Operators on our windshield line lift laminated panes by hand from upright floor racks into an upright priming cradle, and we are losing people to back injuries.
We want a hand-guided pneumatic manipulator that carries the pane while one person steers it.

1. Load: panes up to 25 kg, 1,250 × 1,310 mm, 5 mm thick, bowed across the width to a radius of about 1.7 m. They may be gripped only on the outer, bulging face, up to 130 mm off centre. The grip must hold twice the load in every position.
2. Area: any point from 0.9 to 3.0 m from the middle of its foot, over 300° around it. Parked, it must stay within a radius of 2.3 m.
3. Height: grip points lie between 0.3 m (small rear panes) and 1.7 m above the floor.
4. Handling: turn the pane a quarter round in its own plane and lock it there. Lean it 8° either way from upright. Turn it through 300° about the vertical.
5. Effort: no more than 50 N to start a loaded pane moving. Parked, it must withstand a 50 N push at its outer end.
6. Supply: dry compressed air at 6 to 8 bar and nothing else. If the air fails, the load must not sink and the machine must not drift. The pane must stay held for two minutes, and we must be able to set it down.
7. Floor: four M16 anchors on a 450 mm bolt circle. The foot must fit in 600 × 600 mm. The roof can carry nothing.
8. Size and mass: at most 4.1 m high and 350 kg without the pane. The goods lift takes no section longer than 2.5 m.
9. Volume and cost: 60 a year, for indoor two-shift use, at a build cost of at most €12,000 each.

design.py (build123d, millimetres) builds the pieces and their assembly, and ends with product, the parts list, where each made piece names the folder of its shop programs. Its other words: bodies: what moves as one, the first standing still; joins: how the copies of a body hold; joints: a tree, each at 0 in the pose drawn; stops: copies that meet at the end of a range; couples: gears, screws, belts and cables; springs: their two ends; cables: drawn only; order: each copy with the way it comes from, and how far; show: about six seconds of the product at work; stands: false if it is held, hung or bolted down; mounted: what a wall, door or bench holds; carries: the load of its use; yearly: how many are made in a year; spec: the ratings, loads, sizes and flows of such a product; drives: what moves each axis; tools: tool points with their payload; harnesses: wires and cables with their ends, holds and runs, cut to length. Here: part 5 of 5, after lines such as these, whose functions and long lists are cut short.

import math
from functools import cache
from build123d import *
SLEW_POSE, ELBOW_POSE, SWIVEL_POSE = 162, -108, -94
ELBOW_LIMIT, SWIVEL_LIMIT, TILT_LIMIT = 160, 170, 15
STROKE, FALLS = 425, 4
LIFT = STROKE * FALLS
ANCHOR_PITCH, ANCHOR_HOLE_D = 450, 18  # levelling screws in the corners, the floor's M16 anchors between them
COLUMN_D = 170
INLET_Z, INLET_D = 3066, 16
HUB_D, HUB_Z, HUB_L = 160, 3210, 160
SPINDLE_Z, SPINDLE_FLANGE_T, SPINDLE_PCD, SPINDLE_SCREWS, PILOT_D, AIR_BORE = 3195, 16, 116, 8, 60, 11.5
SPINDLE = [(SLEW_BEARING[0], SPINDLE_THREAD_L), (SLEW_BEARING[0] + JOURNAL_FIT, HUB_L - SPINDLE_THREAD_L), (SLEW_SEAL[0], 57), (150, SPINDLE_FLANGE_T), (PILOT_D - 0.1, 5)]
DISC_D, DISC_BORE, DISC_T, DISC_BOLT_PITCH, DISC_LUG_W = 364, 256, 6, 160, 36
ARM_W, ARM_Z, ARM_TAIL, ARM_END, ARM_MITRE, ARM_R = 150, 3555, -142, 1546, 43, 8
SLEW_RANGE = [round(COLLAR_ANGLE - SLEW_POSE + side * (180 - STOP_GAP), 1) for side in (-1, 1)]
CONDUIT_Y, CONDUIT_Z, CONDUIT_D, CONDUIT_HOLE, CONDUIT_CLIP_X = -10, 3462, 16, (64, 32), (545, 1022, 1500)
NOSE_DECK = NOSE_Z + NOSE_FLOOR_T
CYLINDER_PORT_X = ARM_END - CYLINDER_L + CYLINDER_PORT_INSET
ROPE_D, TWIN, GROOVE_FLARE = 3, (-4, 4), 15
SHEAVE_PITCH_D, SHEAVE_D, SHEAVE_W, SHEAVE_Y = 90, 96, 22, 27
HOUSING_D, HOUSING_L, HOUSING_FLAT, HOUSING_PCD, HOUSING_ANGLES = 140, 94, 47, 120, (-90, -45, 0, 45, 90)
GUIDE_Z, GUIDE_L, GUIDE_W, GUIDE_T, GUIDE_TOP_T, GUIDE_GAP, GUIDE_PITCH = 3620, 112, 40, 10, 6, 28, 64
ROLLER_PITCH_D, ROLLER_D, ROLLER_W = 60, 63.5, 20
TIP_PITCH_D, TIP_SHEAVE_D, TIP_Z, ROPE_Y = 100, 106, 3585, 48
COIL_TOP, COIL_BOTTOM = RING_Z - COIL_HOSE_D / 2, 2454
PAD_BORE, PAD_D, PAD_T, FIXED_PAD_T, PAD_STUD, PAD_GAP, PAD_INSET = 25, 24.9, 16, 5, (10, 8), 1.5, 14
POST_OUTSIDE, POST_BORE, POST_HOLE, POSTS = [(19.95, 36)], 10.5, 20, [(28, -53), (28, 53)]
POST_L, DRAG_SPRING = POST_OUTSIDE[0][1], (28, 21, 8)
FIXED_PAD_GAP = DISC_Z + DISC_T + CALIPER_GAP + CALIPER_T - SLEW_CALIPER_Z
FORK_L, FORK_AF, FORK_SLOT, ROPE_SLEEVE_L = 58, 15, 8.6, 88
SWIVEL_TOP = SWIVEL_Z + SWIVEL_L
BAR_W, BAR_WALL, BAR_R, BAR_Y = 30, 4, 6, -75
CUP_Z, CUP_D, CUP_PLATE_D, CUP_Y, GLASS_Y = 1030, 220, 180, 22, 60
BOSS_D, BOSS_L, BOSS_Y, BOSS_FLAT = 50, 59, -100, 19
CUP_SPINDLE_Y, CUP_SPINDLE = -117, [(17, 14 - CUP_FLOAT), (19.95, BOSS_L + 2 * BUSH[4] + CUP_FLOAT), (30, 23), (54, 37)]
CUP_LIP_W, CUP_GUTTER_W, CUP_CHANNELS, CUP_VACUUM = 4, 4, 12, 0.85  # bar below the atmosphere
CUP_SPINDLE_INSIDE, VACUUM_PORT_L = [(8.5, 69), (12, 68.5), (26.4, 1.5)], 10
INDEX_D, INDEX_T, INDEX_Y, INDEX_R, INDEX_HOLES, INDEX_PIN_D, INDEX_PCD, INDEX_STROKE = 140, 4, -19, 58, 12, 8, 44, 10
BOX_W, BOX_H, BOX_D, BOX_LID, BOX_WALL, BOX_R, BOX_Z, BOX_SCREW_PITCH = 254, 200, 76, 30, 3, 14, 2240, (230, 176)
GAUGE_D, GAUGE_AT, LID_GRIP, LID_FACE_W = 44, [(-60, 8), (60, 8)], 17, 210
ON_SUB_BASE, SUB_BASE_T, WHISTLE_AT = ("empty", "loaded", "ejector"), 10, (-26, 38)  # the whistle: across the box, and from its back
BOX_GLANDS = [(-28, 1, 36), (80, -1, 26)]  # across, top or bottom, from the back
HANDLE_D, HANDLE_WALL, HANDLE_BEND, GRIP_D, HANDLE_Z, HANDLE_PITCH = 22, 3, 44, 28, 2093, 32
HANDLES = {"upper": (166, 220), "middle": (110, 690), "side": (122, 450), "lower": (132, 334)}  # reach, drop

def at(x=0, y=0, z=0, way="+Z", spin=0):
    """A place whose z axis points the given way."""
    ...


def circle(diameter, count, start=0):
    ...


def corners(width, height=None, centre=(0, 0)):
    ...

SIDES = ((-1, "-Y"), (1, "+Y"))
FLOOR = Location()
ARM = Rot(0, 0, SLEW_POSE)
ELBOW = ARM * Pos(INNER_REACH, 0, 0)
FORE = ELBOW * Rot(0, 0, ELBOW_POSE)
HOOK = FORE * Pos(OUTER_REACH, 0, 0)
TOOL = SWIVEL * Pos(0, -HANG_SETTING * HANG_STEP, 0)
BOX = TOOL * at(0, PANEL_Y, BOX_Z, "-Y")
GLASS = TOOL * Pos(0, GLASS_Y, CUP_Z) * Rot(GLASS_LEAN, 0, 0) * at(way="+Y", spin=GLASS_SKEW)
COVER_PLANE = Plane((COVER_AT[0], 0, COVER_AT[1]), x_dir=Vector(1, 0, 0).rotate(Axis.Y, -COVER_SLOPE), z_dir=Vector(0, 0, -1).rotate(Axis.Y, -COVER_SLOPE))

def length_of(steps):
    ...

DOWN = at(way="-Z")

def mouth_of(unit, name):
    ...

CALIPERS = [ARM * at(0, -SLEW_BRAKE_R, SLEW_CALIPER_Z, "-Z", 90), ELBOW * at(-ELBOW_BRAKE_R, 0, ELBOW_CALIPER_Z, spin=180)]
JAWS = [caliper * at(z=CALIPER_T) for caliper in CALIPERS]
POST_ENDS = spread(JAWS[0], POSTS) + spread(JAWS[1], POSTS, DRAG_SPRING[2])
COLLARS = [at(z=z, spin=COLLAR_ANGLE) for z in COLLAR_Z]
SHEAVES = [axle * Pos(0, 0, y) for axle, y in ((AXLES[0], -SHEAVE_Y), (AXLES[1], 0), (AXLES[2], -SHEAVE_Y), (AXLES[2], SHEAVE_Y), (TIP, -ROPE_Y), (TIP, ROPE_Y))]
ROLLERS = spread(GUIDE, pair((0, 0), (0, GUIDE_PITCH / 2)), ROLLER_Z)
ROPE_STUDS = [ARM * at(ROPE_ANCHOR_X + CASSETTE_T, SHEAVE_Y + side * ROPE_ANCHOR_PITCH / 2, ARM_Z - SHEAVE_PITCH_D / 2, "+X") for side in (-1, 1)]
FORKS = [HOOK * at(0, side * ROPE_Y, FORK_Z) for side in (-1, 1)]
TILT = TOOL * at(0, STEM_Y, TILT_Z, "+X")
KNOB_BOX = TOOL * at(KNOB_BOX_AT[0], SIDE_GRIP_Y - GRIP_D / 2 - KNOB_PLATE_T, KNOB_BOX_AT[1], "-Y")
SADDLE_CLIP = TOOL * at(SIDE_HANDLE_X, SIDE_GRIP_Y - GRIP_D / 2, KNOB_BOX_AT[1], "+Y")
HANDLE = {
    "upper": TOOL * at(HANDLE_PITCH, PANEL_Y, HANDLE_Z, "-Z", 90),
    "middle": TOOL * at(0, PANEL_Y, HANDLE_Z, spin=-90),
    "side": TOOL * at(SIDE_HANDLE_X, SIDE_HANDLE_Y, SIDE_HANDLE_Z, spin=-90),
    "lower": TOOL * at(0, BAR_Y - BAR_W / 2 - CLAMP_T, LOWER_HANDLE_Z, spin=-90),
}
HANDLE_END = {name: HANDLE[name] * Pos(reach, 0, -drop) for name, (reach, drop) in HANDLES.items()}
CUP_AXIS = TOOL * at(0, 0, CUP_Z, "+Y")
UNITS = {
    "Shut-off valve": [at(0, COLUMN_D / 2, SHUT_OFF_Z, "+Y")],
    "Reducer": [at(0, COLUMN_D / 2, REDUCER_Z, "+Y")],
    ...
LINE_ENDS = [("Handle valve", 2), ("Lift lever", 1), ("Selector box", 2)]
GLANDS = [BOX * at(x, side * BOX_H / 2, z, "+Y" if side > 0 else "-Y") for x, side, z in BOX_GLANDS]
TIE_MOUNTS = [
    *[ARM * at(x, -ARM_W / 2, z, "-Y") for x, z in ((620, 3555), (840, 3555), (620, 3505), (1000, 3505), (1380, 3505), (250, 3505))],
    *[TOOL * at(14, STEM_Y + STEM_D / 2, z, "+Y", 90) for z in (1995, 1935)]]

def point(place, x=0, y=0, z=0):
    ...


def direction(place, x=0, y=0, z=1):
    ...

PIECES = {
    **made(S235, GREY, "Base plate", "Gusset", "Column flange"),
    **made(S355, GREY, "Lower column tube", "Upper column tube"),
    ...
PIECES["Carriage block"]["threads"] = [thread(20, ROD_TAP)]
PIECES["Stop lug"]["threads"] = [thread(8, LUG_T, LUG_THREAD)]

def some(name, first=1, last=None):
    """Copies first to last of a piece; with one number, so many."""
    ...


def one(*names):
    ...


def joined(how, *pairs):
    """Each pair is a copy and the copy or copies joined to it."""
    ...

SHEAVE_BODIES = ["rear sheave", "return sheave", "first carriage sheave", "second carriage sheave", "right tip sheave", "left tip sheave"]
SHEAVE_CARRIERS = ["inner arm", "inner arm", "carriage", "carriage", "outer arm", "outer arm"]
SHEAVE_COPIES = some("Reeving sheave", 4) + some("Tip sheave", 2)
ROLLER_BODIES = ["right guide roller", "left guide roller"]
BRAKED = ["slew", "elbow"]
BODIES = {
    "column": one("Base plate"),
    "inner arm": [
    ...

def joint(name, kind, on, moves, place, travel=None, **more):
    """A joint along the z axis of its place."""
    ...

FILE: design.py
JOINTS = [
    # Slew and elbow float under the hand until their brakes are set; the slew is endless without its collars
    joint("slew", "hinge", "column", "inner arm", at(z=HUB_Z + HUB_L / 2), SLEW_RANGE, holds_by="hand"),
    joint("elbow", "hinge", "inner arm", "outer arm", ELBOW * at(z=NOSE_DECK + HOUSING_L / 2), [-ELBOW_LIMIT - ELBOW_POSE, ELBOW_LIMIT - ELBOW_POSE], holds_by="hand"),
    # The hook hangs midway between two ropes, of which this joint names one; the cylinder's ends stop it
    joint("lift", "cord", "outer arm", "hook", HOOK * at(0, -ROPE_Y, TIP_Z, "-Z"), [-LIFT / 2, LIFT / 2]),
    # The swivel's stop is a limit that the hand feels: beyond it the two ropes wind up.
    joint("swivel", "hinge", "hook", "tool", HOOK * at(z=SWIVEL_TOP), [-SWIVEL_LIMIT - SWIVEL_POSE, SWIVEL_LIMIT - SWIVEL_POSE], holds_by="hand"),
    joint("tilt", "hinge", "tool", "bar", TILT, [-TILT_LIMIT, TILT_LIMIT]),
    # With the pin drawn the cup turns freely but slowly: 10 degrees a second takes 14 N m, and 25 kg let go 130 off centre creeps round at 23.
    joint("cup turn", "hinge", "bar", "cup", CUP_AXIS * at(z=BOSS_Y + BOSS_L / 2), after={"index": INDEX_STROKE}, holds_by=one("Index pin", "Index disc")),
    # A spring in the cylinder sets the pin, and air draws it.
    joint("index", "slide", "bar", "index pin", UNITS["Index cylinder"][0] * at(z=40, way="-Z"), [0, INDEX_STROKE]),
    joint("ram", "slide", "inner arm", "carriage", ARM * at(CYLINDER_PORT_X, 0, ARM_Z, "-X"), [-STROKE / 2, STROKE / 2]),
    # The brakes' ranges end where a new pad meets its disc; the rest of the stroke takes up wear.
    # The slew caliper's weight takes its fixed pad off the disc. Springs keep the elbow's on it: 22 N m of drag against the ropes' pull.
    joint("slew caliper", "slide", "inner arm", "slew caliper", POST_ENDS[0] * DOWN, [0, FIXED_PAD_GAP]),
    joint("slew brake", "slide", "slew caliper", "slew brake", CALIPERS[0], [0, PAD_GAP], after={"slew caliper": FIXED_PAD_GAP}),
    joint("elbow caliper", "slide", "inner arm", "elbow caliper", JAWS[1] * at(*POSTS[0]), [0, PAD_GAP]),
    joint("elbow brake", "slide", "elbow caliper", "elbow brake", CALIPERS[1], [0, PAD_GAP]),
    joint("rope guide", "hinge", "outer arm", "rope guide", ELBOW * at(z=GUIDE_Z)),
    *[joint(body, "hinge", on, body, place) for body, on, place in zip(SHEAVE_BODIES, SHEAVE_CARRIERS, SHEAVES)],
    *[joint(body, "hinge", "rope guide", body, place) for body, place in zip(ROLLER_BODIES, ROLLERS)],
]

JOINS = [
    *joined(  # MAG fillet welds; the nose sides are K-welded through to the floor, flush inside, and the weld is carried round their front ends
        "weld",
        ("Base plate-1", ["Lower column tube-1", *some("Gusset", 4)]),
        ("Lower column tube-1", ["Column flange-1", *some("Gusset", 4)]),
        ("Upper column tube-1", some("Column flange", 2, 3)),
        ("Saddle base-1", ["Stop bar-1", *some("Saddle cheek", 2)]),
        ("Inner arm tube-1", ["End plate-1", *some("Saddle cheek", 2), *some("Buffer nut", 2)]),
        ("Saddle cheek-2", "Tank strap-1"),
        ("End plate-1", ["Nose floor-1", "Nose top-1", *some("Nose side", 2)]),
        *[(plate, some("Nose side", 2)) for plate in one("Nose floor", "Nose top", "Brake shelf")],
        ("Cassette foot-1", ["Rope anchor-1", *some("Cassette cheek", 2)]),
        ("Outer arm tube-1", one("Elbow hub", "Tip plate")),
        ("Tip plate-1", ["Upper hose ring-1", *some("Tip cheek", 2)]),
        ("Stem tube-1", one("Head plate", "Head rib", "Actuator cheek", "Outer cheek", "Stem backing bar")),
        ("Head plate-1", "Head rib-1"),
        ("Actuator cheek-1", ["Side handle-1", *some("Stop lug", 2)]),
        ("Crank tube-1", one("Tilt lever", "Slant tube")),
        ("Drop bar-1", one("Slant tube", "Spindle boss")),
        ("Spindle boss-1", one("Drag boss", "Index guide")),
        ("Handle plate-1", "Lower handle-1")),
    *joined(
        "press",
        ("Slew hub-1", some("Slew bearing cup", 2) + some("Lip seal", 2)),
        ("Upper column tube-1", "Grommet-1"),  # its inner lip springs out behind the wall
        ("Elbow housing-1", ["Elbow seal-1", *some("Elbow bearing outer", 2)]),
        ("Elbow shaft-1", "Guide bush-1"),
        ("Guide base-1", "Guide pivot-1"),
        *[(copy, f"Sheave bearing outer-{k}") for k, copy in enumerate(SHEAVE_COPIES, 1)],
        *[(f"Guide roller-{k}", f"Roller bearing outer-{k}") for k in (1, 2)],
        ("Swivel housing-1", one("Swivel bearing outer", "Steady bearing outer")),
        ("Swivel spindle-1", one("Swivel stop pin", "Swivel lock pin")),
        ("Actuator cheek-1", "Tilt bush-1"),
        ("Outer cheek-1", "Tilt bush-2"),
        ("Cross pin-1", one("Tilt lever", "Tilt pin")),
        ("Spindle boss-1", some("Spindle bush", 2)),
        ("Crank tube-1", "Tube plug-1"),
        ("Tip coupling-1", "Spiral hose-1"),  # push-in collets hold its tubes, here and in the ring coupling
        ("Amplifier-1", "Amplifier knob-1"),
        ("Knob box-1", "Trim knob-1"),
        *[(f"Selector box-{k}", f"Selector knob-{k}") for k in (1, 2)],
        *[(f"{gauge}-1", f"{gauge} dial-1") for gauge in ("Gauge", "Vacuum gauge")],
        *[(f"{name}-{number}", f"Blanking plug-{k}") for k, (name, number) in enumerate(LINE_ENDS, 1)],
        *[(f"{name.capitalize()} handle-1", f"{name.capitalize()} grip-1") for name in HANDLES]),
    *joined(
        "clamp",
        ("Slew hub-1", some("Stop collar", 2)),
        ("Elbow shaft-1", "Elbow hub-1"),
        ("Handle block-1", one("Middle handle", "Upper handle")),
        # Handle valves, buttons and gauges are drawn tight by clamp screws of their own
        ("Middle grip-1", ["Palm button-1", *some("Handle valve", 2)]),
        ("Side grip-1", ["Handle valve-3", "Lift lever-1", "Saddle clip-1"]),
        ("Control box lid-1", one("Gauge", "Vacuum gauge", "Lowering button"))),
    # Ratchet cable ties, which also hold the spiral's end turns to the rings
    *joined("tie", *[(f"{ring} hose ring-1", some(f"{ring} hose tie", 2)) for ring in ("Upper", "Lower")]),
    # The mounts are self-adhesive.
    *joined("glue", ("Inner arm tube-1", some("Tie mount", 6)), ("Stem tube-1", some("Tie mount", 7, 8))),
]


# ---- Ropes: from the anchor, four falls over carriage and cassette, along the top of both arms, and down to the forks
def wrap(body, place, radius, start, end, shift=0):
    """Points of a rope that runs round the z axis of its place."""
    steps = round(abs(end - start) / 45)
    angles = [start + (end - start) * k / steps for k in range(steps + 1)]
    return [[body, point(place, *polar(radius, a), shift), direction(place, *polar(1, a + math.copysign(90, end - start)), 0)] for a in angles]


def rope(k):
    r, shift, half = SHEAVE_PITCH_D / 2, TWIN[k], ELBOW_POSE / 2
    return {"d": ROPE_D, "finish": "steel", "through": [
        ["inner arm", point(ROPE_STUDS[k], z=40), direction(ROPE_STUDS[k])],
        *wrap("carriage", SHEAVES[3], r, 270, 90, shift),
        *wrap("inner arm", SHEAVES[1], r, 90, -90, shift),
        *wrap("carriage", SHEAVES[2], r, 270, 90, shift),
        *wrap("inner arm", SHEAVES[0], r, -90, 90, shift),
        # With the elbow folded to the other side the ropes lie on the other roller
        *wrap("rope guide", ROLLERS[0], ROLLER_PITCH_D / 2, 90 - half, 90 + half, shift),
        *wrap("outer arm", SHEAVES[4 + k], TIP_PITCH_D / 2, 90, 180),
        ["hook", point(FORKS[k], z=FORK_L + ROPE_SLEEVE_L), [0, 0, -1]]]}


# ---- Order of assembly
def put(copies, frame=FLOOR, way="+Z", travel=120):
    return {"put": [copies] if isinstance(copies, str) else copies, "from": direction(frame * at(way=way)), "travel": travel}


def via(copies, frame, *moves):
    """Put in by several straight moves, given from its place outward."""
    return {"put": [copies] if isinstance(copies, str) else copies, "path": [[round(v, 3) for v in (frame * Pos(*move)).position - frame.position] for move in moves]}


def group(name, first, *steps):
    return {"group": name, "steps": [{"put": [first]}, *steps]}


def stacked(copies, frame=FLOOR, way="+Z", travel=120):
    return [put(copy, frame, way, travel) for copy in copies]


# Each weldment is welded, drilled and coated before anything is screwed or pressed to it, though one group lists all
ORDER = [
    {"put": some("Anchor bolt", 4)},
    put(some("Anchor nut", 4)),
    group("lower column", "Base plate-1", put("Lower column tube-1"), *[put(f"Gusset-{k + 1}", Rot(0, 0, 45 + 90 * k), "+X", 300) for k in range(4)], put("Column flange-1"),
          *stacked(["Shut-off valve-1", some("Shut-off screw", 2)], way="+Y")),
    *stacked(["@lower column", some("Anchor washer", 4), some("Anchor nut", 5, 8), "Splice ring-1"]),
    group("upper column", "Upper column tube-1", put("Column flange-2", way="-Z"), put("Column flange-3"), put("Grommet-1", way="-Y"),
          *stacked(["Reducer-1", some("Shut-off screw", 3, 4)], way="+Y")),
    put("@upper column"),
    *[via(f"Flange {part}-{k + 1}", Rot(0, 0, 90 * k), (0, 0, rise), (150, 0, 0)) for part, rise in (("bolt", -65), ("washer", 25), ("nut", 25)) for k in range(4)],

    *[group(body, copy, *stacked([[f"Sheave bearing outer-{k}", f"Sheave bearing inner-{k}"], f"Sheave circlip-{k}"], place))
      for k, (body, copy, place) in enumerate(zip(SHEAVE_BODIES, SHEAVE_COPIES, SHEAVES), 1)],
    *[group(body, f"Guide roller-{k}", *stacked([[f"Roller bearing outer-{k}", f"Roller bearing inner-{k}"], f"Roller circlip-{k}"]))
      for k, body in enumerate(ROLLER_BODIES, 1)],
    # The ropes are reeved round carriage and cassette on the bench, and slide into the arm with them
    {"group": "ram", "steps": [
        {"put": one("Lift cylinder", "Piston rod")},
        put("Breather-1", ARM, "-Y"),
        *stacked(["Rod nut-1", "Rod coupler-1", "Rod nut-2", "Carriage block-1"], ARM, "-X"),
        *stacked(["Sheave axle-3", "Short spacer-3", "@first carriage sheave", "Short spacer-2", "Carriage slider-1", "Axle washer-5", "Axle screw-5"], ARM, "-Y"),
        *stacked(["Short spacer-4", "@second carriage sheave", "Short spacer-5", some("Carriage keeper", 2), "Carriage slider-2", "Axle washer-6", "Axle screw-6"], ARM, "+Y"),
        *[put(some("Reeving keeper screw", 7, 10)[k::2], ARM, way) for k, (_, way) in enumerate(SIDES)]]},
    group("cassette", "Cassette foot-1", *stacked([some("Cassette cheek", 2), "Rope anchor-1"], travel=200),
          put(some("Rope stud", 2), ARM, "+X"), via(some("Stud nut", 2), ARM, (-16, 0, 0), (0, 0, 200)),
          group("return set", "@return sheave", put("Middle spacer-1", ARM, "-Y"), put("Middle spacer-2", ARM, "+Y")),
          group("rear set", "@rear sheave", put("Short spacer-1", ARM, "-Y"), put("Long spacer-1", ARM, "+Y")),
          *stacked(["Cassette keeper-1", "@return set", "@rear set", some("Cassette keeper", 2, 3)], travel=200),
          put(some("Sheave axle", 2), ARM, "-Y"),
          *[put(some(*part)[k::2], ARM, way) for k, (_, way) in enumerate(SIDES) for part in (("Axle washer", 4), ("Axle screw", 4), ("Reeving keeper screw", 6))]),
    group("hub", "Slew hub-1", *stacked([some("Flange bolt", 5, 8), *some("Stop collar", 2)]), put(some("Collar screw", 2), COLLARS[0], "-X"),
          *stacked([["Slew bearing cup-2", "Slew bearing cone-2"], "Lip seal-2", "Disc carrier-1", some("Carrier screw", 6), "Slew brake disc-1", some("Disc bolt", 4)]),
          *[via(f"Disc nut-{k}", FLOOR, (0, 0, -16), (x, y, 0)) for k, (x, y) in enumerate(corners(2 * DISC_BOLT_PITCH), 1)]),
    group("arm tube", "Inner arm tube-1", put(some("Buffer nut", 2), ARM, "+X")),
    group("head", "Saddle base-1", put("Stop bar-1", way="-Z"), *stacked([some("Saddle cheek", 2), "@arm tube"]), put("Tank strap-1", ARM, "+Y"),
          *stacked(one("End plate", "Nose floor"), ARM, "+X"), *stacked([some("Nose side", 2), "Brake shelf-1", "Nose top-1"], travel=250),
          put("@ram", ARM, "-X", 1800), *[via(some("Cylinder screw", 4)[k::2], ARM, (40, 0, 0), (0, 0, 150)) for k in (0, 1)],
          *stacked(one("Blocking valve", "Bleed valve"), ARM, "-Y"), put("@cassette", ARM, "-X", 350), put(some("Cassette screw", 4), way="-Z", travel=250),
          group("spindle", "Slew spindle-1", put("Long elbow fitting-1")),
          *stacked(["@spindle", some("Spindle screw", 8), "@hub", one("Slew bearing cup", "Slew bearing cone"), "Seal sleeve-1", "Lip seal-1",
                    "Slew locknut-1", one("Rotary union", "Union rotor")], way="-Z", travel=280)),
    put("@head"),
    *[via(f"Flange {part}-{k + 5}", Rot(0, 0, 45 + 90 * k), (0, 0, -25), (200, 0, 0)) for part in ("washer", "nut") for k in range(4)],

    put("Buffer-1", ARM, "-Y"),
    put("Buffer-2", ARM, "+Y"),
    *[group(f"{axis} caliper", f"Caliper plate-{k}",
            {"group": f"{axis} brake", "steps": [{"put": [f"Brake cylinder-{k}", f"Brake piston-{k}"]}, put(f"Brake pad-{k}", place)]},
            *stacked([f"@{axis} brake", some("Brake screw", 4 * k - 3, 4 * k)], place, "-Z")) for k, (axis, place) in enumerate(zip(BRAKED, CALIPERS), 1)],
    *[group(f"{axis} jaw", f"Brake caliper-{k}", put(f"Fixed pad-{k}", place, "-Z")) for k, (axis, place) in enumerate(zip(BRAKED, CALIPERS), 1)],
    group("slew brake unit", "@slew caliper", *stacked(["@slew jaw", some("Caliper screw", 2), some("Caliper post", 2)], way="-Z")),
    put("@slew brake unit", ARM, "-Y"),
    *stacked([some("Post washer", 2), some("Post screw", 2)], way="-Z", travel=70),
    group("reservoir", "Reservoir-1", put("Check valve-1", ARM, "+X"), put("Elbow fitting-2", way="-Z"), put("Elbow fitting-3", ARM, "-X"),
          put("Drain valve-1", way="-Z"), put("Drain silencer-1", ARM, "-X")),
    put("@reservoir", travel=200),
    via("Tank screw-1", ARM, (0, 0, -20), (0, 150, 0)),
    group("valves", "Valve plate-1",
          group("modules", "Manifold-1", *stacked(one("Transfer tube", "Brake valve"), ARM, "-X")),
          *stacked(["@modules", *one("Filter regulator", "Air failure valve"), one("Amplifier", "Amplifier knob"),
                    some("Valve screw", 10), "Filter drain-1"], way="-Z"), put("Air failure whistle-1", ARM, "-Y"),
          put(["Elbow fitting-1", "Long elbow fitting-2"], ARM, "+Y"), via("Exhaust silencer-1", ARM, (8, 0, 0), (0, 0, -100))),
    via("@valves", ARM, (0, 0, -10), (60, 0, 0), (0, 0, -100)),
    *stacked([some("Valve plate screw", 4), some("Conduit clip", 3), some("Clip screw", 3)], way="-Z", travel=60),
    put(some("Tie mount", 6), ARM, "-Y"),

    group("elbow", "Elbow housing-1", *stacked([["Elbow bearing outer-2", "Elbow bearing inner-2"], *one("Elbow seal", "Elbow shaft")]),
          *stacked([one("Elbow bearing outer", "Elbow bearing inner"), "Elbow locknut-1"], way="-Z")),
    group("elbow shim", "Elbow shim-1", put("Torque screw-1", way="-Z")),
    put("@elbow shim"),
    group("elbow brake unit", "@elbow caliper", put(some("Caliper post", 3, 4))),
    via("@elbow brake unit", ARM, (20, 0, 0), (0, 0, 200)),
    *stacked([some("Drag spring", 2), some("Post washer", 3, 4), some("Post screw", 3, 4), "@elbow"], travel=200),
    put(some("Housing screw", 5), way="-Z"),
    group("outer arm", "Outer arm tube-1", put("Elbow hub-1", FORE, "-X"), *stacked(["Tip plate-1", some("Tip cheek", 2)], FORE, "+X"),
          *stacked([*one("Upper hose ring", "Disc spacer", "Elbow brake disc"), some("Elbow disc screw", 4)], way="-Z"),
          *stacked(["Tip axle-1", "Short spacer-7", "@right tip sheave", "Short spacer-6"], FORE, "-Y", 200),
          *stacked(["Short spacer-8", "@left tip sheave", "Short spacer-9"], FORE, "+Y"),
          *stacked([some("Axle set screw", 2), "Tip cover-1"], FORE, "+X", 200), put("Rope keeper-1"),
          via("Rope fairlead-1", FORE, (45, 0, 0), (0, 0, 150)), *stacked([some("Fairlead washer", 2), some("Fairlead screw", 2)], FORE, "+X"),
          *[put([f"Tip screw-{k}", f"Keeper screw-{k}"], FORE, way) for k, (_, way) in enumerate(SIDES, 1)]),
    put("@outer arm"),
    put(some("Hub clamp screw", 2), FORE, "-Y"),
    # The outer arm trunk is plugged into the union on the bench, and drawn up through shaft and arm ahead of it.
    {"group": "elbow union", "steps": [{"put": one("Elbow union", "Elbow union rotor")}]},
    *stacked(["@elbow union", some("Union screw", 3)], way="-Z"),
    *stacked(["@elbow jaw", some("Caliper screw", 3, 4)]),
    put("Tip coupling-1", way="-Z"),
    put(some("Tip coupling screw", 2), FORE, "-X"),
    group("rope guide", "Guide pivot-1", *stacked([*one("Guide bush", "Guide base"), some("Roller post", 2), *[f"@{body}" for body in ROLLER_BODIES],
                                                  some("Roller post", 3, 4), "Guide top-1", some("Roller screw", 2)])),
    put("@rope guide"),
    *stacked(["Rear cover-1", some("Cover screw", 2)], ARM * COVER_PLANE.location, "-Z"),

    group("swivel", "Swivel housing-1",
          *stacked([one("Swivel bearing outer", "Swivel bearing inner"), *one("Lower hose ring", "Ring coupling"), some("Ring screw", 6), *one("Swivel stop screw", "Swivel spindle")]),
          *stacked([one("Steady bearing outer", "Steady bearing inner"), "Swivel shim-1", one("Thrust shaft race", "Thrust housing race"),
                    *one("Swivel washer", "Swivel nut", "Swivel stop nut")], way="-Z"),
          put("Equaliser-1"), *stacked(one("Swivel lock pin", "Swivel stop pin", "Equaliser bolt"), HOOK, "+X"), put("Equaliser nut-1", HOOK, "-X")),
    group("bar", "Drop bar-1", *stacked(one("Slant tube", "Crank tube")), put("Tilt lever-1", TOOL, "-Y"), put("Spindle boss-1", way="-Z"),
          put("Drag boss-1", TOOL, "+X"), put("Index guide-1", TOOL, "+Y"), put("Tube plug-1"),
          group("index lock", "Index bracket-1", *stacked([one("Index cylinder", "Index pin"), "Low control-1", some("Low control screw", 2)], TOOL, "+Y"),
                put(some("Index cylinder screw", 2), TOOL, "-Y")),
          group("cup", "Index spindle-1", *stacked(["Cup O-ring-1", one("Suction cup plate", "Suction cup")], TOOL, "+Y"),
                *[via(f"Cup bolt-{k}", CUP_AXIS, (0, 0, -17), (x, y, 0)) for k, (x, y) in enumerate(circle(CUP_D, 4, 45), 1)],
                *stacked(["Index disc-1", some("Index disc screw", 4)], TOOL, "-Y")),
          put("Spindle bush-1", TOOL, "-Y"), *stacked(["Spindle bush-2", one("Cup damper", "Damper rotor"), "@cup"], TOOL, "+Y"),
          *stacked([*one("Thrust washer", "Spindle locknut"), some("Damper screw", 3), "@index lock", some("Bracket screw", 2), one("Vacuum stem", "Vacuum swivel")], TOOL, "-Y"),
          put("Drag screw-1", TOOL, "+X"),
          group("lower handle", "Handle plate-1", put("Lower handle-1", TOOL, "-Y"), put("Lower grip-1", way="-Z", travel=320)),
          put("Handle back plate-1", TOOL, "+Y"), *stacked(["@lower handle", some("Handle clamp screw", 4)], TOOL, "-Y", 220)),
    group("lid", "Control box lid-1", *stacked([one("Gauge", "Gauge dial"), one("Vacuum gauge", "Vacuum gauge dial"), "Lowering button-1"], BOX)),
    group("knob box", "Knob box plate-1", *stacked([one("Knob box", "Trim knob"), some("Knob box screw", 2)], KNOB_BOX)),
    group("middle handle", "Middle handle-1", *stacked(["Middle grip-1", "Palm button-1", *some("Handle valve", 2)], way="-Z", travel=700)),
    group("stem", "Stem tube-1", put("Stem backing bar-1", way="-Z", travel=250)),
    group("tool", "Actuator cheek-1", put(some("Stop lug", 2), TOOL, "+X"), put("Side handle-1", TOOL, "-X"),
          *stacked(["@stem", "Outer cheek-1"], TOOL, "+X"), put("Head plate-1"), put("Head rib-1", way="-Z"),
          via("Tilt bush-1", TOOL, (20, 0, 0), (0, 0, -120)), via("Tilt bush-2", TOOL, (-20, 0, 0), (0, 0, -120)),
          via(one("Tilt actuator", "Tilt rotor"), TOOL, (-10, 0, 0), (0, -250, 0)), put(some("Actuator screw", 4), TOOL, "+X"), *stacked(["Tilt lock valve-1", some("Lock valve screw", 2)]),
          put("@bar", TOOL, "+Y", 300), put("Tilt spacer-1", way="-Z"), put("Tilt disc-1", TOOL, "-Y"),
          *stacked(["Tilt pin-1", some("Tilt disc screw", 2), "Tilt pin cap-1", some("Pin cap screw", 2), some("Stem screw", 2)], TOOL, "+X"), put("Cross pin-1", way="-Z"),
          *stacked(["Tilt stop nut-1", "Tilt stop screw-1"]), *stacked(["Tilt stop nut-2", "Tilt stop screw-2"], way="-Z"),
          put("@swivel"), put(some("Swivel screw", 4), way="-Z"), put(some("Tie mount", 7, 8), TOOL, "+Y"),
          *stacked(["Tool panel-1", some("Panel screw", 2), *[[f"Selector box-{k}", f"Selector knob-{k}"] for k in (1, 2)], some("Selector screw", 4),
                    "Handle block-1", some("Block screw", 4), "@middle handle", "Upper handle-1"], BOX),
          put(some("Handle key screw", 2)), put("Handle screw-1", TOOL, "-X"), put("Handle screw-2", TOOL, "+X"),
          group("box", "Control box-1", put("Conduit gland-1"), put("Conduit gland-2", way="-Z"),
                *[via(f"Gland nut-{k}", BOX, (0, -10 * side, 0), (0, 0, 100)) for k, (_, side, _) in enumerate(BOX_GLANDS, 1)]),
          via("@box", BOX, (0, 0, 70), (-300, 0, 0)),
          via("Valve terminal-1", BOX, (0, 0, BOX_D), (-300, 0, 0)),
          *[via(copy, BOX, (0, 0, BOX_D - SUB_BASE_T), (-300, 0, 0)) for copy in ["Pilot regulator-2", *one("Pilot regulator", "Ejector")]],
          put("Vacuum reserve-1", BOX, "-Z"), via("Vacuum whistle-1", BOX, (0, -20, 0), (-150, 0, 0)),
          *stacked([some("Reserve screw", 2), some("Sub-base screw", 6), some("Box unit screw", 2)], BOX, travel=115),
          via("@lid", BOX, (0, 0, 20), (-300, 0, 0)), put(some("Lid screw", 4), BOX), put("Upper grip-1", travel=220),
          *stacked(["Side grip-1", "Handle valve-3", "Lift lever-1", some("Blanking plug", 2)], way="-Z", travel=450), put("Blanking plug-3", TOOL, "-X", 20),
          put("@knob box", KNOB_BOX), *stacked(["Saddle clip-1", some("Saddle clip screw", 2)], SADDLE_CLIP),
          *[put([f"Rope fork-{k}", f"Rope sleeve-{k}"]) for k in (1, 2)], put(some("Fork bolt", 2), HOOK, "+X"), put(some("Fork nut", 2), HOOK, "-X")),
    put("@tool", way="-Z"),
    {"put": ["Spiral hose-1"], "in_place": "wound"},  # bought coiled, and screwed turn by turn round the ropes
    {"put": some("Upper hose tie", 2) + some("Lower hose tie", 2), "in_place": "tied"},
    put("Windshield-1", GLASS),
]


# ---- Air. There is no electric supply: one rail of compressed air, 6 to 8 bar, about 14 normal litres a full lift.
# Supply: shut-off valve, reducer, rotary union, hollow spindle, filter regulator, check valve, reservoir, manifold.
# Lift: manifold, transfer tube, the brake valve's through port, amplifier, blocking valve, rod side of the cylinder.
# Stop and air failure: the air failure valve senses ahead of the check valve. It vents only the blocking valve's pilot and the brake lines,
# through its whistle, so that the lift locks and the brakes set. The reservoir's 18 normal litres stay shut in for the tool.
# Lowering: the lid's button, or the low control's at 1850 above the floor at most, sends reservoir air to the bleed valve on the cylinder's port.
# The load sinks at about 65 mm/s. No hose is open to the blocked cylinder, and a torn lowering line leaves that valve shut.
# Balance: the terminal's selector passes the empty or the loaded regulator to the amplifier; loaded only with vacuum.
# Lift lever: the trim line's fourth tube brings 0.4 bar at rest, and 0 to 0.8 as the lever is moved. The terminal's summing relay adds it to the balance
# pressure, for which both regulators are set 0.4 lower.
# Brakes: springs set them, and air from the air failure valve frees them. Each push on the palm button or the low control throws the brake valve over.
# Vacuum: ejector, check valve, terminal and reserve, swivel, hollow spindle, cup. The ejector runs only from 0.8 to 0.85 bar; under 0.78 the whistle sounds.
# On the reservoir, priority valves stop the ejector at 3.5 bar and the whistle at 2, and keep the rest for lowering and release, which takes both lower handle valves.
# Tool feed, balance pilot, brake pilot and lowering line: manifold, arm trunk, elbow union, outer arm trunk, spiral hose, terminal.
# Tilt and index: the two selector boxes work their valves on the terminal.
def port(copy, name, **more):
    unit_name, _, number = copy.rpartition("-")
    place = UNITS[unit_name][int(number) - 1] * mouth_of(unit_name, name)
    return {"on": copy, "by": "fitting", "at": point(place), "out": direction(place), **more}


def tie(copy, place):
    return {"tie": copy, "at": point(place), "along": direction(place)}


def clipped(copy, place):
    return {"by": copy, "at": point(place), "along": direction(place)}


def taped(copy, angle, z):
    return {"by": "tape", "on": copy, "at": [*polar(COLUMN_D / 2 + 7, angle), z], "along": [0, 0, -1]}


def through(frame, *points):
    return [point(frame, *p) for p in points]


def hose(name, kind, diameter, start, end, *way, **more):
    """One hose from port to port. Its way lists free lengths, points that it is led through, and holds."""
    holds = {f"hold {k}": item for k, item in enumerate(way) if isinstance(item, dict)}
    run = [f"hold {k}" if isinstance(item, dict) else item for k, item in enumerate(way)]
    return {"name": name, "ends": {"start": start, "end": end}, "holds": holds, "runs": [["start", *run, "end"]],
            "cables": [{"kind": kind, "d": diameter, "from": "start", "to": "end"}], **more}


SUPPLY, MAIN, FEED = ("blue PU hose 14x9.5", 14), ("black PU hose 10x6.5", 10), ("black PU hose 8x5.5", 8)
VACUUM, BRANCH, PILOT = ("black PU hose 8x5", 8), ("black PU hose 6x4", 6), ("blue PU hose 4x2.5", 4)
TRUNK, CONTROL = ("black PA hose, one 8 mm and three 4 mm tubes", CONDUIT_D), ("black PU hose, four 2 mm signal tubes", 6)


def mounted(number, rise=8, shift=(0, 0)):
    return tie(f"Tie mount-{number}", TIE_MOUNTS[number - 1] * at(*shift, rise, "+X"))


BEFORE_LID = {"after": "Box unit screw-2"}
TRUNK_TUBES = [{"kind": kind, "d": diameter, "from": "start", "to": "end"} for kind, diameter in (FEED, PILOT, PILOT, PILOT)]
ARM_TRUNK = {
    "name": "Arm trunk",
    "after": "Union screw-3",
    "ends": {"start": port("Manifold-1", "tool"), "end": port("Elbow union-1", "in")},
    "holds": {f"clip {k}": clipped(f"Conduit clip-{k}", ARM * at(x, CONDUIT_Y, CONDUIT_Z, "+X")) for k, x in enumerate(CONDUIT_CLIP_X, 1)},
    "runs": [{"via": ["start", 54, "clip 1", 478, "clip 2", 479, "clip 3", 384, *through(ARM, (1700, -4, 3456), (1773, 0, 3449), (1808, 0, 3432), (1840, 0, 3414)), "end"],
              "cover": "sleeve"}],
    "cables": TRUNK_TUBES,
}
OUTER_TRUNK = {
    "name": "Outer arm trunk",
    "after": "Union screw-3",
    "ends": {"start": port("Elbow union rotor-1", "out", after="Elbow union rotor-1"), "end": port("Tip coupling-1", "in")},
    "runs": [{"via": ["start", 1370, *through(FORE, (-3, 0, 3535), (6, 0, 3562), (40, 0, 3576), (600, 0, 3576)), "end"], "cover": "sleeve"}],
    "cables": TRUNK_TUBES,
}
BAR_CONDUIT = {
    "name": "Bar conduit",
    "ends": {"box": port("Valve terminal-1", "bar", **BEFORE_LID), "cup": port("Vacuum swivel-1", "air"), "index": port("Index cylinder-1", "air"),
             "control": port("Low control-1", "air")},
    "holds": {
        "gland": clipped("Conduit gland-2", GLANDS[1] * at(z=8)), "stem 1": mounted(7, 14), "stem 2": mounted(8, 14),
        **{f"bar {k}": tie("Drop bar-1", TOOL * at(-BAR_W / 2 - 8, BAR_Y - 10, z)) for k, z in enumerate((1660, 1440), 1)},
        "bar 3": tie("Drop bar-1", TOOL * at(-BAR_W / 2 - 4, BAR_Y - 10, 1145)),
        "breakout": {"at": point(TOOL, -30, BAR_Y - 10, 1280), "along": [0, 0, -1]}},
    "runs": [
        ["box", 17, "gland"],
        {"via": ["gland", 195, *through(TOOL, (58, -125, 2055)), "stem 1", 60, "stem 2",
                 312, *through(TOOL, (24, -66, 1850), (12, -78, 1770), (-15, -98, 1715)), "bar 1", 221, "bar 2", 161, "breakout"],
         "cover": "spiral"},
        ["breakout", 145, *through(TOOL, (-38, -88, 1205)), "bar 3", 125, *through(TOOL, (-36, -118, 1085)), "cup"],
        ["breakout", 187, *through(TOOL, (-38, -72, 1200)), "index"],
        ["breakout", 245, *through(TOOL, (-47, -78, 1200), (-62, -72, 1110)), "control"]],
    "cables": [{"kind": kind, "d": diameter, "from": "box", "to": end} for (kind, diameter), end in ((VACUUM, "cup"), (PILOT, "index"), (CONTROL, "control"))],
}

HARNESSES = [
    hose("Supply", *SUPPLY, port("Shut-off valve-1", "in"), {"by": "open", "at": [330, 520, 7], "out": [-0.4, -0.9, 0]},
         990, *through(FLOOR, (12, 108, 500), (50, 190, 180), (135, 315, 75))),
    hose("Column hose", *SUPPLY, port("Reducer-1", "in"), port("Shut-off valve-1", "out"),
         478, *through(FLOOR, (35, 95, 2280), (92, 35, 2150)), taped("Upper column tube-1", -30, 2000),
         520, *through(FLOOR, (62, -122, 1820)), taped("Lower column tube-1", -55, 1500), 452, taped("Lower column tube-1", -40, 1050),
         400, *through(FLOOR, (94, -22, 950), (80, 58, 880), (25, 98, 820))),
    hose("Riser", *MAIN, port("Reducer-1", "out"), port("Rotary union-1", "in", after="Rotary union-1"),
         717, *through(FLOOR, (30, 95, 2600), (88, 30, 2750), (66, -72, 2880), (32, -110, 2980), (6, -128, 3040)),
         clipped("Grommet-1", at(0, -COLUMN_D / 2, INLET_Z, "+Y")), 115),
    hose("Spindle to filter", *MAIN, port("Long elbow fitting-1", "tube", after="Long elbow fitting-1"), port("Elbow fitting-1", "tube"),
         220, *through(ARM, (70, 10, 3461), (140, 92, 3462))),
    hose("Filter to reservoir", *MAIN, port("Filter regulator-1", "out"), port("Elbow fitting-2", "tube"),
         240, *through(ARM, (125, 45, 3438), (115, 100, 3480), (160, 120, 3512))),
    hose("Reservoir to manifold", *MAIN, port("Elbow fitting-3", "tube"), port("Long elbow fitting-2", "tube"),
         720, *through(ARM, (-105, 125, 3505), (-30, 100, 3490), (43, 100, 3492), (160, 98, 3545), (270, 98, 3580), (400, 95, 3555))),
    hose("Amplifier supply", *MAIN, port("Brake valve-1", "on"), port("Amplifier-1", "in"), 195, *through(ARM, (374, 140, 3462))),
    hose("Lift line", *MAIN, port("Amplifier-1", "out"), port("Blocking valve-1", "in"),
         375, *through(ARM, (350, -120, 3480), (480, -100, 3540)), mounted(1, 11), 222, mounted(2, 11), 136),
    hose("Balance pilot", *PILOT, port("Manifold-1", "pilot"), port("Amplifier-1", "pilot"), 157, *through(ARM, (440, 18, 3398), (365, 8, 3382))),
    hose("Brake pilot", *PILOT, port("Manifold-1", "brake"), port("Brake valve-1", "pilot"), 105, *through(ARM, (455, 40, 3398), (416, 55, 3396))),
    hose("Guard supply", *PILOT, port("Manifold-1", "guard"), port("Air failure valve-1", "in"), 115, *through(ARM, (456, 2, 3398), (425, -32, 3398))),
    hose("Supply sensing", *PILOT, port("Filter regulator-1", "sense"), port("Air failure valve-1", "sense"),
         205, *through(ARM, (262, -38, 3432), (315, -46, 3408), (378, -32, 3396))),

    hose("Blocking pilot", *PILOT, port("Air failure valve-1", "out"), port("Blocking valve-1", "pilot"),
         255, *through(ARM, (450, -98, 3480), (540, -82, 3535)), mounted(1, 4, (9, -10)), 222, mounted(2, 4, (9, -10)), 128),
    hose("Lowering line", *PILOT, port("Manifold-1", "lower"), port("Bleed valve-1", "pilot"),
         248, *through(ARM, (470, -85, 3468), (545, -88, 3530)), mounted(1, 4, (9, -6)), 222, mounted(2, 4, (9, -6)), 147, *through(ARM, (905, -98, 3548))),
    hose("Brake supply", *PILOT, port("Air failure valve-1", "brakes"), port("Brake valve-1", "in"), 145, *through(ARM, (408, -6, 3380), (388, 32, 3378))),
    hose("Slew brake line", *PILOT, port("Brake valve-1", "slew"), port("Brake cylinder-1", "air"),
         275, *through(ARM, (385, 20, 3404), (362, -50, 3425), (320, -82, 3490)), mounted(6), 360, *through(ARM, (130, -150, 3490), (70, -240, 3462), (20, -256, 3450))),
    hose("Elbow brake line", *PILOT, port("Brake valve-1", "elbow"), port("Brake cylinder-2", "air", after="Brake cylinder-2"),
         315, *through(ARM, (428, 15, 3408), (470, -66, 3432), (540, -83, 3495)), mounted(3), 382, mounted(4), 382, mounted(5),
         415, *through(ARM, (1470, -78, 3470), (1550, -30, 3459), (1680, -18, 3474))),
    ARM_TRUNK,
    OUTER_TRUNK,
    hose("Tool feed", *TRUNK, port("Ring coupling-1", "out"), port("Valve terminal-1", "feed"),
         154, *through(TOOL, (-8, -194, 2430)), clipped("Conduit gland-1", GLANDS[0] * at(z=8)), 148, **BEFORE_LID),
    *[hose(f"{gauge} line", *PILOT, port("Valve terminal-1", side), port(f"{gauge}-1", "air"), 165, *through(BOX, (x / 2, 28, 22), (x, 28, 38)), **BEFORE_LID)
      for gauge, side, (x, _) in zip(("Gauge", "Vacuum gauge"), ("left", "right"), GAUGE_AT)],
    hose("Lowering button line", *CONTROL, port("Valve terminal-1", "lower"), port("Lowering button-1", "air"),
         165, *through(BOX, (24, 8, 48), (16, 18, 70), (4, -10, 88)), **BEFORE_LID),
    hose("Reserve to terminal", *VACUUM, port("Vacuum reserve-1", "air"), port("Valve terminal-1", "vacuum"),
         285, *through(BOX, (-70, 52, 46), (0, 62, 60), (70, 50, 42), (88, 10, 30)), **BEFORE_LID),
    hose("Palm button line", *CONTROL, port("Valve terminal-1", "line 1", **BEFORE_LID), port("Palm button-1", "in"),
         170, *through(TOOL, (-39, -203, 2112), (-8, -232, 2112), (16, -250, 2093))),
    hose("Upper valve line", *CONTROL, port("Palm button-1", "out"), port("Handle valve-1", "in"), 65),
    hose("Right release line", *CONTROL, port("Handle valve-1", "out"), port("Handle valve-2", "in"),
         73, tie("Middle grip-1", HANDLE_END["middle"] * at(0, GRIP_D / 2 + 3, 420)),
         171, tie("Middle grip-1", HANDLE_END["middle"] * at(0, GRIP_D / 2 + 3, 250)), 103),
    hose("Tilt selector line", *CONTROL, port("Valve terminal-1", "line 2", **BEFORE_LID), port("Selector box-1", "in"), 130, *through(TOOL, (-84, -175, 2075))),
    hose("Index selector line", *CONTROL, port("Selector box-1", "out"), port("Selector box-2", "in"), 88, *through(TOOL, (-88, -171, 2002))),
    hose("Tilt forward", *BRANCH, port("Valve terminal-1", "line 3", **BEFORE_LID), port("Tilt lock valve-1", "b"), 190, *through(TOOL, (-98, -172, 2065))),
    hose("Tilt back", *BRANCH, port("Valve terminal-1", "line 4", **BEFORE_LID), port("Tilt lock valve-1", "a"), 195, *through(TOOL, (-100, -155, 2070))),
    hose("Trim line", *CONTROL, port("Valve terminal-1", "line 5", **BEFORE_LID), port("Knob box-1", "in"),
         358, *through(TOOL, (-116, -150, 2060), (-105, -60, 1930)), tie("Side handle-1", HANDLE["side"] * at(0, HANDLE_BEND + 4, HANDLE_D / 2 + 3, "-Y")),
         91, *through(HANDLE["side"], (13, 13, 14)), tie("Side handle-1", HANDLE["side"] * at(HANDLE_BEND + 16, 0, HANDLE_D / 2 + 3, "+X")),
         165, *through(TOOL, (-182, -168, 1848))),
    hose("Left release line", *CONTROL, port("Knob box-1", "out"), port("Handle valve-3", "in"), 138, *through(TOOL, (-192, -192, 1602))),
    hose("Lift lever line", *CONTROL, port("Handle valve-3", "out"), port("Lift lever-1", "in"), 65),
    BAR_CONDUIT,
]
product = {
    "name": "Pneumatic windshield handling manipulator",
    "yearly": 60,
    "pieces": PIECES,
    "bodies": BODIES,
    "joins": JOINS,
    "joints": JOINTS,
    "stops": [
        *[{"joint": "slew", "at": end, "between": ["Stop bar-1", collar]} for end, collar in zip(SLEW_RANGE, some("Stop collar", 2))],
        *[{"joint": "elbow", "at": side * ELBOW_LIMIT - ELBOW_POSE, "between": ["Outer arm tube-1", buffer]} for side, buffer in zip((-1, 1), some("Buffer", 2))],
        *[{"joint": "swivel", "at": side * SWIVEL_LIMIT - SWIVEL_POSE, "between": one("Swivel stop pin", "Swivel stop screw")} for side in (-1, 1)],
        *[{"joint": "tilt", "at": side * TILT_LIMIT, "between": ["Tilt lever-1", screw]} for side, screw in zip((-1, 1), some("Tilt stop screw", 2))],
    ],
    "couples": [
        {"follows": "ram", "drive": "lift", "ratio": 1 / FALLS, "cable": True},
        # The guide swings freely, and the ropes' pull turns it to halve the elbow's angle
        {"follows": "rope guide", "drive": "elbow", "ratio": -0.5, "cable": True},
    ],
    "drives": [  # rated at 6 bar, peak at 8, less friction
        # The lift's brake is the blocking valve, which shuts the air in the cylinder
        {"joint": "lift", "by": one("Lift cylinder", "Piston rod"), "rated": 990, "peak": 1320, "speed": 500, "brake": True},
        # The tilt's brake is its lock valve, which shuts the air in both chambers
        {"joint": "tilt", "by": one("Tilt actuator", "Tilt rotor"), "rated": 115, "peak": 153, "speed": 20, "brake": True},
        {"joint": "index", "by": one("Index cylinder", "Index pin"), "rated": 70, "peak": 100, "speed": 100},
        *[{"joint": f"{axis} brake", "by": [f"Brake cylinder-{k}", f"Brake piston-{k}"], "rated": 1750, "peak": 1750, "speed": 10} for k, axis in enumerate(BRAKED, 1)],
    ],
    "tools": [{"on": "Suction cup-1", "at": point(GLASS), "payload_kg": 25}],
    "springs": [
        # The heat-set spiral hose stretches like a coil spring, but carries none of the load
        {"copy": "Spiral hose-1", "from": ["outer arm", point(HOOK, z=COIL_TOP)], "to": ["tool", point(HOOK, z=COIL_BOTTOM)]},
        *[{"copy": f"Drag spring-{k}", "from": ["inner arm", point(p)], "to": ["elbow caliper", point(p, z=-DRAG_SPRING[2])]} for k, p in enumerate(POST_ENDS[2:], 1)],
    ],
    "cables": [rope(0), rope(1)],
    "harnesses": HARNESSES,
    "order": ORDER,
    "show": [
        {"move": {"index": INDEX_STROKE}, "seconds": 0.2},
        {"move": {"lift": -600, "cup turn": 25}, "seconds": 1.2},
        {"move": {"slew": 60, "elbow": 70, "swivel": 100, "cup turn": 70}, "seconds": 2},
        {"move": {"cup turn": 90}, "seconds": 1},
        {"move": {"index": 0}, "seconds": 0.2},
        {"move": {"lift": 260, "tilt": -TILT_LIMIT}, "seconds": 1.8},
        {"move": {"slew caliper": FIXED_PAD_GAP, "slew brake": PAD_GAP, "elbow brake": PAD_GAP}, "seconds": 0.2},
    ],
    "stands": False,
    # The corner screws level the plate. The site's four M16 bonded anchors, 160 deep, hold it down through the holes between them; then it is grouted
    "mounted": ["Base plate-1", *some("Anchor bolt", 4)],
    "carries": [{"on": ["Suction cup plate-1"], "newtons": 250}],
    "spec": {
        "grams": 280000,
        "loads": [{"in": "Reservoir-1", "bar": 8}],
        "mates": [["Base plate-1", f"PCD {ANCHOR_PITCH}"]],
        "flows": [
            {"of": "air", "bar": 8, "in": [0, 0, SPINDLE_Z + 16], "out": [0, 0, SPINDLE_Z + length_of(SPINDLE) - 12], "bore": 8},
            {"of": "air", "bar": CUP_VACUUM, "in": point(CUP_AXIS, z=CUP_Y), "out": point(CUP_AXIS, z=CUP_SPINDLE_Y + VACUUM_PORT_L), "bore": 6}]},
}
